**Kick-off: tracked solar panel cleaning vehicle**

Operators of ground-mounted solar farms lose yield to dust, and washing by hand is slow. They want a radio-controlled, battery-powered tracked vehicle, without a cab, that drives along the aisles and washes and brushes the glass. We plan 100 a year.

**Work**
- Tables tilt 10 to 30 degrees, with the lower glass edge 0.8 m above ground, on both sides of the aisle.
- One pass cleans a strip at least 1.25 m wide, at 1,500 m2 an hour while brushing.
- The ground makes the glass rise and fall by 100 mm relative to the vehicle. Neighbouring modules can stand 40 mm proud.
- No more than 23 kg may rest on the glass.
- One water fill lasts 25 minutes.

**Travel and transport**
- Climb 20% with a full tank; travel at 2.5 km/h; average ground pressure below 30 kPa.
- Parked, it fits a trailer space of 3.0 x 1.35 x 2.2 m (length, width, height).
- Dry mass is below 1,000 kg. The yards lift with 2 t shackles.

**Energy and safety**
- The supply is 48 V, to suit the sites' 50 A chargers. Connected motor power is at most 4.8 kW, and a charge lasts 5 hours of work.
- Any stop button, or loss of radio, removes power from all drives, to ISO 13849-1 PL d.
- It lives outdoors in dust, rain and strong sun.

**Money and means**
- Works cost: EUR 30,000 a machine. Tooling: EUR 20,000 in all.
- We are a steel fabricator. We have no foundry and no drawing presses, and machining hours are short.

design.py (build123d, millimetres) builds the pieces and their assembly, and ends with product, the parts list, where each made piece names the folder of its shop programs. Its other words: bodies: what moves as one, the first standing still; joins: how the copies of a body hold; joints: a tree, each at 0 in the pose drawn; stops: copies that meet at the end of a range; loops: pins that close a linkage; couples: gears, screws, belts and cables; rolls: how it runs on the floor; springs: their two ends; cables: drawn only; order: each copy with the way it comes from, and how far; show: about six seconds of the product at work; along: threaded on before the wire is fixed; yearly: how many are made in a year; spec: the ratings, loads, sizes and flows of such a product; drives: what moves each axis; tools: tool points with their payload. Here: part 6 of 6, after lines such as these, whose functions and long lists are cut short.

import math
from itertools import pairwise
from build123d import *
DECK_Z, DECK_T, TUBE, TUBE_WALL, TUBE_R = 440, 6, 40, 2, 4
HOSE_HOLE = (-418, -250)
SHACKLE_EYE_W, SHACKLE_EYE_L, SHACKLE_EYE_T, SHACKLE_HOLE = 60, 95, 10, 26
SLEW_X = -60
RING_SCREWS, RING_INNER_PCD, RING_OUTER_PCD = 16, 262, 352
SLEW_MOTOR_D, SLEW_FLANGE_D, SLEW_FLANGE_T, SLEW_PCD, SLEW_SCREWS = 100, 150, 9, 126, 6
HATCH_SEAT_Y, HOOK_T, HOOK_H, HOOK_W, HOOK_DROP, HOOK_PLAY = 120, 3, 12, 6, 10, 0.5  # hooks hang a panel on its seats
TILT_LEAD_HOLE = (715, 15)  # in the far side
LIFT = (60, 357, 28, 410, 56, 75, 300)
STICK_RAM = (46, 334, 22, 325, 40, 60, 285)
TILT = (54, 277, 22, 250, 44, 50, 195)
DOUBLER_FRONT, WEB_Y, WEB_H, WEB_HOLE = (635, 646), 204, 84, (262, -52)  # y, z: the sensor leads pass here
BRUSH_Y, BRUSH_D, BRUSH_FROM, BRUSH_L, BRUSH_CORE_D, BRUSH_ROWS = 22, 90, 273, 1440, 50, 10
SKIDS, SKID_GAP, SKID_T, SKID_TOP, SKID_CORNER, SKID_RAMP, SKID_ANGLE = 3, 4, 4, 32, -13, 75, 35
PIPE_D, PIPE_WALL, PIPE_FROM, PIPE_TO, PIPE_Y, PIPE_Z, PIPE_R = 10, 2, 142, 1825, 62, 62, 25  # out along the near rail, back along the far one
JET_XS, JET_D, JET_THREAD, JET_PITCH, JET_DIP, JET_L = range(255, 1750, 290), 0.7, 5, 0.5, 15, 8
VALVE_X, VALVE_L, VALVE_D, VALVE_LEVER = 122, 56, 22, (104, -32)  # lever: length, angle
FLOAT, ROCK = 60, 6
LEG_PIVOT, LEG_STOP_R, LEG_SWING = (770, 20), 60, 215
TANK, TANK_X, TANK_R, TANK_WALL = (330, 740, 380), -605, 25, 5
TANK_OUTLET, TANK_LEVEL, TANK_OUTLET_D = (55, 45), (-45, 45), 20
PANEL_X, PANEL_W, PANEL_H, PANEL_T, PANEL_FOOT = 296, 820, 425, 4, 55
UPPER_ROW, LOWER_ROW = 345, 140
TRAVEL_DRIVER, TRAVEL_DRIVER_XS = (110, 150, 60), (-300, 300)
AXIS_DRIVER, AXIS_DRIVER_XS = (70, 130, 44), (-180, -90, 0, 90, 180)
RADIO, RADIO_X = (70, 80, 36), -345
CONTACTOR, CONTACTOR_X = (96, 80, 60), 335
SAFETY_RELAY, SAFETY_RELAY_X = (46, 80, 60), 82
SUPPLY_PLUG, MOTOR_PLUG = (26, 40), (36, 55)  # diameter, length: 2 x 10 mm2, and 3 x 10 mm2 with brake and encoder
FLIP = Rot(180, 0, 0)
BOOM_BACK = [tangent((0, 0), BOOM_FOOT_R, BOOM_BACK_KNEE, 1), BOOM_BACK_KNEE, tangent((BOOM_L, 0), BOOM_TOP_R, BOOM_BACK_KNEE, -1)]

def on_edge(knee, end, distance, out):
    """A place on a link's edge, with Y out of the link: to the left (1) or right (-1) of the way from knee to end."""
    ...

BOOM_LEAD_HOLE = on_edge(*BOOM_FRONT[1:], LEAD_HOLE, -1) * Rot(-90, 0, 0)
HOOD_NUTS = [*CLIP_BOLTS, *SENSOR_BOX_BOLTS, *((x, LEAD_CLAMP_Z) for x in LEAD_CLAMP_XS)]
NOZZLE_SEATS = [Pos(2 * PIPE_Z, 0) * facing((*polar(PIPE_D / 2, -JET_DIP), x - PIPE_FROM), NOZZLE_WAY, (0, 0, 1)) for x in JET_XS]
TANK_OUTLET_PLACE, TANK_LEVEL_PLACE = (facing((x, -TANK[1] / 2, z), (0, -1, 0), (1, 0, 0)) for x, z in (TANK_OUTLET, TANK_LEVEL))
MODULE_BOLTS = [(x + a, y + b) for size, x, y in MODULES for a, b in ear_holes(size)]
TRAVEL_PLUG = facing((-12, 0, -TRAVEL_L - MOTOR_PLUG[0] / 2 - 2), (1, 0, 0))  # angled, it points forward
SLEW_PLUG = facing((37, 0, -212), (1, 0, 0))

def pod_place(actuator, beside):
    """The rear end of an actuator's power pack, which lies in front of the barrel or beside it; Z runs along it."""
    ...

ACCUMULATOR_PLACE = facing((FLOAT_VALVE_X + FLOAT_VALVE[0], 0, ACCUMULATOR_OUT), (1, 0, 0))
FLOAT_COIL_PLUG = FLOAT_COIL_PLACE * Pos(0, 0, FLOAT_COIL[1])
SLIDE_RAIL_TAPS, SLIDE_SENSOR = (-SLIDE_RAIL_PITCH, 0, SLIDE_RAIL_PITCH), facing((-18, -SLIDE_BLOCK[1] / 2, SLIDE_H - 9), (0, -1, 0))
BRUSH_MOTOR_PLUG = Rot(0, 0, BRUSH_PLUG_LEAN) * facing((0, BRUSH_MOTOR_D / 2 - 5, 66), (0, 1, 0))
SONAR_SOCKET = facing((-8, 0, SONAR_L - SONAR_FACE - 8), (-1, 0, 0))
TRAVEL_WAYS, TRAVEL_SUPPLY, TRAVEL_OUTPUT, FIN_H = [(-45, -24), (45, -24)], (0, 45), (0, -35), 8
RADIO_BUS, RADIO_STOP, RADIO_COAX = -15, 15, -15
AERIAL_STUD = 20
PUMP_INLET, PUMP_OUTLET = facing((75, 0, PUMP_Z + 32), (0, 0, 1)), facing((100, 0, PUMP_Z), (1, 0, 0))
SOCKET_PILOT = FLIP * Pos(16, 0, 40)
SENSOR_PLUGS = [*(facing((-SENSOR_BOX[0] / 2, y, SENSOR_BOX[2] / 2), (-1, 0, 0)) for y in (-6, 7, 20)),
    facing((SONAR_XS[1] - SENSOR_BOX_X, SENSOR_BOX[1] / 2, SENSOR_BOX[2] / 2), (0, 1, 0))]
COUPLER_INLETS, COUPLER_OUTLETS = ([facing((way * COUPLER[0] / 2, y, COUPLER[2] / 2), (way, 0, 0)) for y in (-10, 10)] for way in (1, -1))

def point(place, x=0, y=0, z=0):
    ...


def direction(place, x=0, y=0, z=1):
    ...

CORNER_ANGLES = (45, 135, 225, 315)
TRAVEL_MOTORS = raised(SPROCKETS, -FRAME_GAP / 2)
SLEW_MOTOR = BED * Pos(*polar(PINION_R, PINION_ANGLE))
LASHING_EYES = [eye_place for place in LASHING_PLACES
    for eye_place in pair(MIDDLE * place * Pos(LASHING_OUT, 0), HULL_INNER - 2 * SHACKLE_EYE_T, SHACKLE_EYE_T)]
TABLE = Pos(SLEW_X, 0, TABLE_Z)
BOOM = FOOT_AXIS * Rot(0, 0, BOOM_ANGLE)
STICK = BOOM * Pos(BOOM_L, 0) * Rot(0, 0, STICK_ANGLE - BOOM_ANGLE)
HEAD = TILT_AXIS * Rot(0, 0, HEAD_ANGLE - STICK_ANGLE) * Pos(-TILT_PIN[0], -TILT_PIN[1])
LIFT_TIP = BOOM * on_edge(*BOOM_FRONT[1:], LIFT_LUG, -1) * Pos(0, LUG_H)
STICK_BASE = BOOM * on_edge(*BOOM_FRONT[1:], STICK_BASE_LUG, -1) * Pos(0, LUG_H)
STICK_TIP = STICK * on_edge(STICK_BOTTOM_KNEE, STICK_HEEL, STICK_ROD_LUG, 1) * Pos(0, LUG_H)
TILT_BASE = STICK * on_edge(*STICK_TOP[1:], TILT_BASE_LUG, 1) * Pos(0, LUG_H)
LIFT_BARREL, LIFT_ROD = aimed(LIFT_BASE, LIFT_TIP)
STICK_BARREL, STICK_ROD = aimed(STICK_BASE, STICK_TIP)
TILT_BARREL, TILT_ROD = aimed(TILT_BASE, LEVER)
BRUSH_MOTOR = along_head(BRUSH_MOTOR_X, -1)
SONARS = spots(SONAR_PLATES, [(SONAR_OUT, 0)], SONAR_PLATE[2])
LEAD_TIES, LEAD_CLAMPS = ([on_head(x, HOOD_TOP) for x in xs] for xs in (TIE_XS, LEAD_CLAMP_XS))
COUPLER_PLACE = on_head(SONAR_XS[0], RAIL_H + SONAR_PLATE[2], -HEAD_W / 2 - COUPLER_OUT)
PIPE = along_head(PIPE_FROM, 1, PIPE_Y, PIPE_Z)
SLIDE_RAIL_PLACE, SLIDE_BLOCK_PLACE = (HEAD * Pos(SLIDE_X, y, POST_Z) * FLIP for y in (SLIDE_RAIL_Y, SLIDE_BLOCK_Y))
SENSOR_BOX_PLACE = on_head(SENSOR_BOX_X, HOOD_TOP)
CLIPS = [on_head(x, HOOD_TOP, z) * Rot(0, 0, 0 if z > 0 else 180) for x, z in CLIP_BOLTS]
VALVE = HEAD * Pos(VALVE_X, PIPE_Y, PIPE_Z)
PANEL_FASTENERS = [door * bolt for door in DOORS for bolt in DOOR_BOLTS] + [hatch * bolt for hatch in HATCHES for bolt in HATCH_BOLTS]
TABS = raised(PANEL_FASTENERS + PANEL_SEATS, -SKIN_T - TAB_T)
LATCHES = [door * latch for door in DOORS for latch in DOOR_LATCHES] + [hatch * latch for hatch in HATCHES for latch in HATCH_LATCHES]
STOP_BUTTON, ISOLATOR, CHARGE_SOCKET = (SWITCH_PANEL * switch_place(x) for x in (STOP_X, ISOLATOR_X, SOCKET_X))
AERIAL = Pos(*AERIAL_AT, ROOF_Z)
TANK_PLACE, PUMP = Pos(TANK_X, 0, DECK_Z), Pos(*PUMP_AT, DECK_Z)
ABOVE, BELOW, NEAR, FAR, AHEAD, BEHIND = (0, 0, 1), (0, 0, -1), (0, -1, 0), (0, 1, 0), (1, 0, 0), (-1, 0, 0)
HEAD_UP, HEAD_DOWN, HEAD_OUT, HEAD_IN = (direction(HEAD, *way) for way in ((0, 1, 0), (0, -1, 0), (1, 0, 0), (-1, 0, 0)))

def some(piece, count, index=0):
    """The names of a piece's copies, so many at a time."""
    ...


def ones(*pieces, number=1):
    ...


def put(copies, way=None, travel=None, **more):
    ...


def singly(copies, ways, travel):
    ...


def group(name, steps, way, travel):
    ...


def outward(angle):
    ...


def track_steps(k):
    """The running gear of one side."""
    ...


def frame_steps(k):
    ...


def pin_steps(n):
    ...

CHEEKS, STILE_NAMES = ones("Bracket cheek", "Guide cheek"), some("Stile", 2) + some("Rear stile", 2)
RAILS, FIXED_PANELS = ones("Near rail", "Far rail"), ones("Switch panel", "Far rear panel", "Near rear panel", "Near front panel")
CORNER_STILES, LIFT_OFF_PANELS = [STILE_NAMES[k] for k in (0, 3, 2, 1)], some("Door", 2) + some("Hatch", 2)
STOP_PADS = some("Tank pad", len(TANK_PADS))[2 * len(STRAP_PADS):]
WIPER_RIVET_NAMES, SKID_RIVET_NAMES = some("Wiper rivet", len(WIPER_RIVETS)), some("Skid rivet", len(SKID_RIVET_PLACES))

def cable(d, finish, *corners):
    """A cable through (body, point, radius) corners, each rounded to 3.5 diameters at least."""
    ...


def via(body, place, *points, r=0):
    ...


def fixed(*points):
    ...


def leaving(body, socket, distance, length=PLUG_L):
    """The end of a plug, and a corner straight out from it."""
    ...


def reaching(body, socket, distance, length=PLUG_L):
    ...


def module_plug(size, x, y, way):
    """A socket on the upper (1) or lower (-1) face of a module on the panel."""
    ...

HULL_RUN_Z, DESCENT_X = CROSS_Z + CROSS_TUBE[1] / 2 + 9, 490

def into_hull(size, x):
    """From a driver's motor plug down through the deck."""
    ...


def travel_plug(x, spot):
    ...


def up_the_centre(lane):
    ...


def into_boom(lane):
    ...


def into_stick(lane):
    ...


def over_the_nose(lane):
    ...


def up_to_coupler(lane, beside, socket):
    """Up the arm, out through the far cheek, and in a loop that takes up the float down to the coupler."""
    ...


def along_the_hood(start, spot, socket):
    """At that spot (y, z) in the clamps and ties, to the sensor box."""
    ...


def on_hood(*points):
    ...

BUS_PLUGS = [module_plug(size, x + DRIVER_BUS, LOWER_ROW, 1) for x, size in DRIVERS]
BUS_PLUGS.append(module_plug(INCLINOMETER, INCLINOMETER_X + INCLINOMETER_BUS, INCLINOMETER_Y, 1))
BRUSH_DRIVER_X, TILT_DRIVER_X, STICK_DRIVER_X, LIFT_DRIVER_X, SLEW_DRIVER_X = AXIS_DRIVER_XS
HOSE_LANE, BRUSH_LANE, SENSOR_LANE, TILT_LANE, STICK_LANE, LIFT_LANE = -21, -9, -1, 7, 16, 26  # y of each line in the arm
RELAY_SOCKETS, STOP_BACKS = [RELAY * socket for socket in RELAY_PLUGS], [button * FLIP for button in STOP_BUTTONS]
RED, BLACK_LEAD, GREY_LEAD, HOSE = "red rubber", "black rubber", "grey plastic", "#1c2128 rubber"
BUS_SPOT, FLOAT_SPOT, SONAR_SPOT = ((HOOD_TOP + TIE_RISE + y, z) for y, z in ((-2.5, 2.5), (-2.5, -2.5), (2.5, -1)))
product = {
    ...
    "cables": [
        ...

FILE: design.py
        # Stop circuit and aerial
        cable(6, GREY_LEAD, *leaving("chassis", RELAY_SOCKETS[3], 140), *reaching("chassis", STOP_BACKS[0], 150, 45)),
        cable(6, GREY_LEAD, *leaving("chassis", STOP_BACKS[0], 50, 45), *fixed((300, 500, 770), (-600, 480, 770)),
            *reaching("chassis", STOP_BACKS[2], 60, 45)),
        cable(6, GREY_LEAD, *leaving("chassis", STOP_BACKS[2], 100, 45), *fixed((-400, 430, 790), (-400, -430, 790)),
            *reaching("chassis", STOP_BACKS[1], 100, 45)),
        cable(6, GREY_LEAD, *leaving("chassis", STOP_BACKS[1], 60, 45), *fixed((-600, -480, 770), (450, -480, 770)),
            *reaching("chassis", RELAY_SOCKETS[2], 82)),
        cable(5, GREY_LEAD, *leaving("chassis", module_plug(RADIO, RADIO_X + RADIO_STOP, UPPER_ROW, -1), 25), *fixed((420, -330, 708)),
            *reaching("chassis", RELAY_SOCKETS[0], 52)),
        cable(5, GREY_LEAD, *leaving("chassis", CHARGE_SOCKET * SOCKET_PILOT, 110), *reaching("chassis", RELAY_SOCKETS[1], 110)),
        cable(6, GREY_LEAD, *leaving("chassis", module_plug(SAFETY_RELAY, SAFETY_RELAY_X, UPPER_ROW, -1), 24),
            *reaching("chassis", module_plug(CONTACTOR, CONTACTOR_X + 8, UPPER_ROW, -1), 24)),
        cable(5, BLACK_LEAD, *leaving("chassis", AERIAL * FLIP, 40, AERIAL_STUD), *fixed((200, 440, 860), (PANEL_X + RADIO[2] / 2, 440, 860)),
            *reaching("chassis", module_plug(RADIO, RADIO_X + RADIO_COAX, UPPER_ROW, 1), 23)),
        # Drivers to travel motors, slew motor, the three actuators and the brush motor
        *(cable(17, BLACK_LEAD, *leaving("chassis", travel_plug(x, TRAVEL_OUTPUT), 75, MOTOR_PLUG[1]),
            *fixed((DESCENT_X, x, HULL_RUN_Z), (-360, x, HULL_RUN_Z)), *reaching("chassis", motor * TRAVEL_PLUG, 75, MOTOR_PLUG[1]))
            for x, motor in zip(TRAVEL_DRIVER_XS, TRAVEL_MOTORS)),
        cable(8, BLACK_LEAD, *into_hull(AXIS_DRIVER, SLEW_DRIVER_X), *fixed((225, SLEW_DRIVER_X, HULL_RUN_Z)),
            *reaching("chassis", SLEW_MOTOR * SLEW_PLUG, 65)),
        cable(7, BLACK_LEAD, *into_hull(AXIS_DRIVER, LIFT_DRIVER_X), *up_the_centre(LIFT_LANE),
            *via("turntable", TABLE, (0, LIFT_LANE, 50), (50, 56, 50)),
            *reaching("lift barrel", LIFT_BARREL * pod_place(LIFT, True) * FLIP, 85)),
        cable(4, BLACK_LEAD, *leaving("lift barrel", LIFT_BARREL * pod_place(LIFT, True) * FLIP, 16), *via("lift barrel", LIFT_BARREL, (55, -102, -56)),
            *reaching("lift barrel", LIFT_BARREL * FLOAT_COIL_PLUG, 18)),
        cable(10, BLACK_LEAD, *into_hull(AXIS_DRIVER, STICK_DRIVER_X), *up_the_centre(STICK_LANE), *into_boom(STICK_LANE),
            *via("boom", BOOM * BOOM_LEAD_HOLE, (0, 0, -55), (0, 0, 16)), *via("boom", BOOM, (697, -100, 0), (752, -160, 0), r=50),
            *reaching("stick barrel", STICK_BARREL * pod_place(STICK_RAM, False) * FLIP, 30)),
        cable(7, BLACK_LEAD, *into_hull(AXIS_DRIVER, TILT_DRIVER_X), *up_the_centre(TILT_LANE), *into_boom(TILT_LANE), *into_stick(TILT_LANE),
            *via("stick", STICK, (*TILT_LEAD_HOLE, -TILT_LANE), (*TILT_LEAD_HOLE, -68)),
            *reaching("tilt barrel", TILT_BARREL * pod_place(TILT, True) * FLIP, 45)),
        cable(7, BLACK_LEAD, *into_hull(AXIS_DRIVER, BRUSH_DRIVER_X), *up_the_centre(BRUSH_LANE),
            *up_to_coupler(BRUSH_LANE, (-6, 4), COUPLER_INLETS[1])),
        cable(7, BLACK_LEAD, *leaving("head", COUPLER_PLACE * COUPLER_OUTLETS[1], 25), *on_hood((250, 100, -92), (170, 92, -66)),
            *reaching("head", BRUSH_MOTOR * BRUSH_MOTOR_PLUG, 44)),
        # CAN and the float sensor's lead go through the bracket's web and down its front, where they bow as the head rises
        cable(5, BLACK_LEAD, *leaving("chassis", BUS_PLUGS[3], 22), *fixed((DESCENT_X - 40, -20, 679), (DESCENT_X - 40, -20, HULL_RUN_Z)),
            *up_the_centre(SENSOR_LANE), *over_the_nose(SENSOR_LANE),
            *via("wrist", HEAD, (715, WEB_HOLE[0], -3), (738, WEB_HOLE[0], WEB_HOLE[1] + 4), (789, WEB_HOLE[0], WEB_HOLE[1] + 4)),
            *along_the_hood(805, BUS_SPOT, SENSOR_PLUGS[0])),
        cable(4, BLACK_LEAD, *leaving("wrist", SLIDE_BLOCK_PLACE * SLIDE_SENSOR, 17),
            *via("wrist", HEAD, (730, 272, -69), (750, WEB_HOLE[0] + 4, WEB_HOLE[1] - 5), (795, WEB_HOLE[0] + 4, WEB_HOLE[1] - 5)),
            *along_the_hood(811, FLOAT_SPOT, SENSOR_PLUGS[1])),
        # The distance sensors; the inner one's lead passes under the saddle
        cable(4, BLACK_LEAD, *leaving("head", SONARS[0] * SONAR_SOCKET, 25), *on_hood((420, 80, -140), (520, 85, -48), (815, 85, -48)),
            *along_the_hood(855, SONAR_SPOT, SENSOR_PLUGS[2])),
        cable(4, BLACK_LEAD, *leaving("head", SONARS[1] * SONAR_SOCKET, 95), *reaching("head", SENSOR_BOX_PLACE * SENSOR_PLUGS[3], 25)),
        # Water: pick-up on the tank's floor -> pump -> coupler -> valve on the head
        cable(10, HOSE, *via("chassis", TANK_PLACE * TANK_OUTLET_PLACE, (0, 0, -13), (0, 0, -50), (0, -34, -110), (0, -34, -150))),
        cable(12, HOSE, *leaving("chassis", TANK_PLACE * TANK_OUTLET_PLACE, 43, 20), *fixed((TANK_X + TANK_OUTLET[0], -433, 610)),
            *reaching("chassis", PUMP * PUMP_INLET, 81)),
        cable(12, HOSE, *leaving("chassis", PUMP * PUMP_OUTLET, 43),
            *fixed((*HOSE_HOLE, DECK_Z + 55), (*HOSE_HOLE, HULL_RUN_Z + 20), (-200, HOSE_LANE, HULL_RUN_Z), (SLEW_X, HOSE_LANE, HULL_RUN_Z)),
            *up_to_coupler(HOSE_LANE, (5, 1), COUPLER_INLETS[0])),
        cable(12, HOSE, *leaving("head", COUPLER_PLACE * COUPLER_OUTLETS[0], 20),
            *on_hood((280, 108, -62), (130, 114, -PIPE_Z), (80, 66, -PIPE_Z), (12, 66, -PIPE_Z), (12, PIPE_Y, PIPE_Z),
                (VALVE_X - VALVE_L / 2, PIPE_Y, PIPE_Z))),
    ],
    "order": [
        put(["Hull floor-1"]),
        put(some("Belly nut", 8), ABOVE, 20),
        *singly(some("Hull side", 2), (NEAR, FAR), 50),
        *singly(some("Shackle eye", 4), [direction(eye_place, 1, 0, 0) for eye_place in LASHING_EYES], SHACKLE_EYE_L),
        put(some("Cross tube", 2), FAR, 860),
        *frame_steps(0),
        *frame_steps(1),
        put(["Slew bed-1"], ABOVE, 50),
        put(some("Shackle eye", 4, 1), ABOVE, 50),
        put(some("Deck runner", 2), ABOVE, 50),
        put(some("Deck joist", 3), ABOVE, 50),
        put(some("Rim end", 2), ABOVE, 50),
        put(some("Rim corner", 4), ABOVE, 50),
        put(some("Rim side", 2), ABOVE, 50),
        put(["Deck plate-1"], ABOVE, 100),
        put(ones("Tank stop", "Slew stop"), ABOVE, 50),
        put(["Rating plate-1"], NEAR, 20),
        *track_steps(0),
        *track_steps(1),
        put(some("Release plug", 2), BEHIND, 20),
        put(ones("Fixed ring", "Toothed ring"), ABOVE, 100),
        put(some("Ring screw", RING_SCREWS), ABOVE, 80),
        *group("slew drive", [put(ones("Slew motor", "Slew shaft")), *singly(ones("Pinion", "Pinion washer", "Pinion screw"), [ABOVE] * 3, 60)],
            BELOW, 360),
        put(some("Slew motor screw", SLEW_SCREWS), BELOW, 300),
        put(some("Cover spacer", 6), ABOVE, 30),
        put(ones("Gear cover", "Plain cover"), ABOVE, 80),
        put(some("Cover screw", 6), ABOVE, 30),
        *group("turntable", [put(["Turntable-1"]), put(some("Foot cheek", 2), ABOVE, 30), put(some("Lift lug", 2), ABOVE, 30)], ABOVE, 50),
        put(some("Turntable screw", RING_SCREWS), ABOVE, 50),
        put(some("Nipple extension", 2), ABOVE, 30),
        put(some("Grease nipple", 5)[3:], ABOVE, 20),
        put(["Turntable grommet-1"], ABOVE, 30),
        put(ones("Lift barrel", "Lift rod"), ABOVE, 60),
        put(["Accumulator-1"], direction(LIFT_BARREL * ACCUMULATOR_PLACE), 30),
        *pin_steps(4),
        *group("boom", [
            put(["Boom side-2"]),
            put(ones("Boom back", "Boom front"), NEAR, 30),
            put(["Boom side-1"], NEAR, 30),
            put(["Foot boss-1"], NEAR, 120),
            put(some("Arm lug", 4), direction(LIFT_TIP, 0, 1, 0), 30),
            *singly(some("Pivot bush", 2) + some("Dust seal", 2), (NEAR, FAR) * 2, 30),
            put(["Arm grommet-1"], direction(LIFT_TIP, 0, 1, 0), 20),
            put(["Line guide-2"], direction(BOOM * on_edge(*BOOM_BACK[1:], 0, 1), 1, 0, 0), 480),
            put(["Line guide-1"], direction(BOOM, 1, 0, 0), 230),
            *singly(some("Line guide screw", 4), (NEAR, FAR) * 2, 30),
        ], BEHIND, 45),
        *pin_steps(1),
        *pin_steps(5),
        put(some("Battery pack", 2), ABOVE, 50),
        put(some("Pack screw", 8), ABOVE, 30),
        put(["Deck grommet-1"], ABOVE, 20),
        put(["Tank gate-1"], ABOVE, 50),
        put(some("Gate screw", 2), ABOVE, 30),
        put(STOP_PADS, ABOVE, 50),
        *group("tank", [put(["Water tank-1"]), put(["Filler neck-1"], ABOVE, 20), put(["Tank outlet-1"], NEAR, 30),
            put(ones("Level switch", "Level seal"), NEAR, 90)], ABOVE, 80),
        *(step for k in (0, 1) for step in group(f"strap {k + 1}", [put([f"Tank strap-{k + 1}"]), put(some("Tank pad", 4, k), AHEAD, 40)],
            ABOVE, 400)),
        put(some("Tank strap screw", 4), ABOVE, 30),
        put(["Water pump-1"], ABOVE, 50),
        put(some("Pump screw", 4), ABOVE, 30),
        *group("electrics", [
            put(["Electrics panel-1"]),
            put(some("Panel gusset", 2), AHEAD, 60),
            put([*some("Travel driver", 2), *some("Axis driver", 5),
                *ones("Chassis inclinometer", "Radio receiver", "Converter", "Fuse box", "Contactor", "Safety relay", "Control box")], AHEAD, 80),
            put(some("Module screw", len(MODULE_BOLTS)), AHEAD, 80),
            put(["Controller board-1"], AHEAD, 60),
            put(some("Board screw", 4), AHEAD, 60),
            put(["Control lid-1"], AHEAD, 30),
            put(some("Lid screw", 4), AHEAD, 30),
        ], ABOVE, 50),
        put(some("Panel screw", 4), ABOVE, 15),
        *group("shell", [
            put(["Roof-1"]),
            put(some("Display nut", 4), BELOW, 20),
            put(["Roof beam-1"], BELOW, 50),
            put(some("Well side", 2), BELOW, 50),
            put(some("Well end", 2), BELOW, 50),
            *group("switch panel", [put(["Switch panel-1"]), put(some("Switch nut", 4), NEAR, 20)], FAR, 50),
            *singly(FIXED_PANELS[1:], (FAR, NEAR, NEAR), 50),
            *(step for n, (stile, way) in enumerate(zip(STILE_NAMES, (AHEAD, AHEAD, BEHIND, BEHIND)), 1)
                for step in group(f"stile {n}", [put([stile]), put([f"Stile nut-{n}"], ABOVE, 20)], way, 120)),
            *singly(some("Corner panel", 4), map(outward, CORNER_ANGLES), 50),
            *singly(some("Door tab", len(TABS)), [direction(tab, z=-1) for tab in TABS], 20),
            put(ones("Stop button", "Isolator", "Charge socket"), FAR, 70),
            put(["Stop button nut-1"], NEAR, 50),
            put(some("Stop button", 3)[1:], BEHIND, 70),
            put(some("Stop button nut", 3)[1:], AHEAD, 50),
            put(["Aerial-1"], ABOVE, 30),
            put(["Aerial nut-1"], BELOW, 30),
            put(some("Switch screw", 4), FAR, 20),
            put(["Display-1"], ABOVE, 50),
            put(some("Display screw", 4), ABOVE, 20),
        ], ABOVE, 1500),
        put(some("Stile screw", 4), BELOW, 50),
        put(some("Well screw", 6), ABOVE, 30),
        put(["Filler collar-1"], ABOVE, 20),

        *group("stick", [
            put(["Stick far side-1"]),
            put(ones("Stick top", "Stick bottom"), NEAR, 30),
            put(["Stick near side-1"], NEAR, 30),
            put(ones("Stick boss", "Wrist boss"), NEAR, 130),
            put(some("Arm lug", 2, 2), direction(STICK_TIP, 0, 1, 0), 30),
            put(some("Arm lug", 2, 3), direction(TILT_BASE, 0, 1, 0), 30),
            *singly(some("Pivot bush", 6)[2:] + some("Dust seal", 6)[2:], (NEAR, FAR) * 4, 30),
            put(["Arm grommet-2"], FAR, 20),
        ], ABOVE, 180),
        *pin_steps(2),
        put(ones("Stick barrel", "Stick rod"), direction(STICK_BASE, 0.15, 1, 0), 90),
        *pin_steps(6),
        *pin_steps(7),
        *group("head", [
            put(["Hood-1"]),
            put(some("Hood nut", len(HOOD_NUTS)), HEAD_DOWN, 20),
            put(RAILS, HEAD_DOWN, 30),
            put(["Saddle-1"], HEAD_UP, 60),
            *(put([cover], path=[tuple(20 * Vector(way)), tuple(60 * Vector(HEAD_UP))])
                for cover, way in zip(ones("Inner nose", "Outer nose"), (HEAD_IN, HEAD_OUT))),
            *singly(some("Rail cap", 2), (HEAD_IN, HEAD_OUT), 30),
            put(some("Sonar plate", 2), HEAD_UP, 50),
            put(some("Rock lug", 2), HEAD_UP, 30),
            put(some("Leg boss", 2), NEAR, 50),
            put(["Head grommet-1"], HEAD_UP, 20),
            put(some("Distance sensor", 2), HEAD_UP, 30),
            *group("brush", [
                put(["Brush tube-1"]),
                *singly(some("Brush section", 2), (HEAD_IN, HEAD_OUT), BRUSH_L / 2 + 10),
                *singly(some("Brush stub", 2), (HEAD_IN, HEAD_OUT), 40),
                put(some("Cross pin", 2), NEAR, 60),
                put(ones("Brush bearing inner", "Brush bearing outer"), HEAD_IN, 40),
                put(ones("Brush bearing inner", "Brush bearing outer", number=2), HEAD_OUT, 40),
                *singly(some("Bearing block", 2), (HEAD_IN, HEAD_OUT), 40),
                put(["Coupling-1"], HEAD_IN, 20),
                put(["Coupling pin-1"], NEAR, 30),
                put(some("Dowel", 2), HEAD_IN, 30),
                *group("brush drive", [put(["Motor block-1"]), put(ones("Brush motor", "Brush motor shaft"), HEAD_IN, 40),
                    put(some("Brush motor screw", 4), HEAD_OUT, 30)], HEAD_IN, 30),
            ], HEAD_DOWN, 100),
            put(some("Block screw", 12)[::2], NEAR, 45),
            put(some("Block screw", 12)[1::2], FAR, 45),
            put(["Wiper-1"], HEAD_DOWN, 30),
            put(WIPER_RIVET_NAMES, HEAD_DOWN, 30),
            put(some("Skid", SKIDS), HEAD_DOWN, 60),
            put(SKID_RIVET_NAMES, FAR, 70),
            put([*ones("Sensor box", "Head coupler"), *some("Pipe clip", len(CLIPS)), *some("Cable tie", len(LEAD_TIES)), *some("Lead clamp", 2)],
                HEAD_UP, 50),
            put(some("Sensor box screw", 2) + some("Coupler screw", 2) + some("Clip screw", len(CLIPS)) + some("Lead clamp screw", 2), HEAD_UP, 30),
            put(["Spray pipe-1"], HEAD_OUT, 1720),
            put(some("Nozzle", len(JET_XS)), direction(PIPE * NOZZLE_SEATS[0]), 20),
            put(["Pipe cap-1"], HEAD_IN, 20),
            put(ones("Water valve", "Valve lever"), HEAD_IN, 20),
            *group("carriage", [
                put(["Float post-1"]),
                put(ones("Rock boss", "Spring arm"), NEAR, 100),
                put(["Float tongue-1"], NEAR, 30),
                *singly(some("Rock bush", 2), (NEAR, FAR), 30),
                put(ones("Float rail", "Float block"), FAR, 30),
                put(some("Float rail screw", 3), NEAR, 30),
            ], HEAD_UP, 60),
            *pin_steps(10),
            *group("bracket", [
                put(["Bracket web-1"]),
                *singly(CHEEKS + some("Bracket doubler", 2), (NEAR, FAR) * 2, 20),
                put(ones("Spring shelf", "Tongue guide"), HEAD_IN, 200),
                put(["Cheek grommet-1"], FAR, 20),
                put(["Arm grommet-3"], HEAD_OUT, 20),
            ], HEAD_UP, 170),
            put(some("Float block screw", 4), FAR, 30),
            *singly([*ones("Rod sleeve", "Stop sleeve", "Relief spring"), "Pin washer-11", "Spring screw-1"], [HEAD_UP] * 5, 150),
            put(ones("Leg stop", "Friction washer"), NEAR, 30),
            *group("leg", [
                put(["Leg inner cheek-1"]),
                put(some("Leg sleeve", 4), NEAR, 20),
                *singly(ones("Leg wheel", "Leg outer cheek", "Leg strap"), [NEAR] * 3, 40),
                put(some("Leg strap screw", 2) + some("Leg screw", 2), NEAR, 55),
            ], NEAR, 30),
            *singly(ones("Disc spring", "Leg pivot"), [NEAR] * 2, 60),
        ], HEAD_DOWN, 220),
        *pin_steps(3),
        put(ones("Tilt barrel", "Tilt rod"), HEAD_UP, 80),
        *pin_steps(8),
        put(some("Lever spacer", 2), HEAD_UP, 60),
        *pin_steps(9),
        put(some("Belly plate", 2), BELOW, 30),
        put(some("Belly screw", 8), BELOW, 30),
        *(step for k, (panel, way) in enumerate(zip(LIFT_OFF_PANELS, (NEAR, FAR, AHEAD, BEHIND))) for step in (
            {"group": f"panel {k + 1}", "steps": [put([panel]), put(some("Door hook", 2, k), tuple(-Vector(way)), 20)]},
            put([f"@panel {k + 1}"], path=[(0, 0, HOOK_DROP + 2), tuple(120 * Vector(way))]))),
        *singly(some("Door screw", 8), map(direction, PANEL_FASTENERS), 20),
        *(step for k, latch in enumerate(LATCHES)
            for step in (put(ones("Keeper", "Latch", number=k + 1), direction(latch), 20), put(some("Latch rivet", 4, k), direction(latch), 20))),
        put(ones("Filler cap", "Handset"), ABOVE, 40),
    ],
    "show": [
        {"move": {"leg": LEG_SWING}, "seconds": 0.8},
        {"move": {"slew": -90, "stick": 15}, "seconds": 1.5},
        {"move": {"boom": -12, "stick": 22, "tilt": 26, "float": FLOAT / 2, "rock": ROCK / 2}, "seconds": 1.2},
        {"move": {"roll": 450, "brush": 1080, "float": FLOAT - 10, "rock": ROCK - 2}, "seconds": 1.2, "steady": True},
        {"move": {"roll": 900, "brush": 2160, "float": 15, "rock": 2}, "seconds": 1.2, "steady": True},
        {"move": {"boom": 10, "stick": -5, "tilt": -14, "slew": 0, "float": 0, "rock": 0}, "seconds": 1.8},
        {"move": {"leg": 0}, "seconds": 0.6},
        {"move": {"stick": -10.2, "tilt": -9.7}, "seconds": 0.6},
    ],
    "spec": {
        "grams": 850000, "volts": 48, "watts": 4800, "run_hours": 5,
        "flows": [{
            "of": "water", "bar": 3, "bore": JET_D, "open": {"valve": 0}, "shut": {"valve": 90},
            "in": point(VALVE, 3 - VALVE_L / 2), "out": point(PIPE * NOZZLE_SEATS[0], z=JET_L - 1.5),
        }],
    },
}
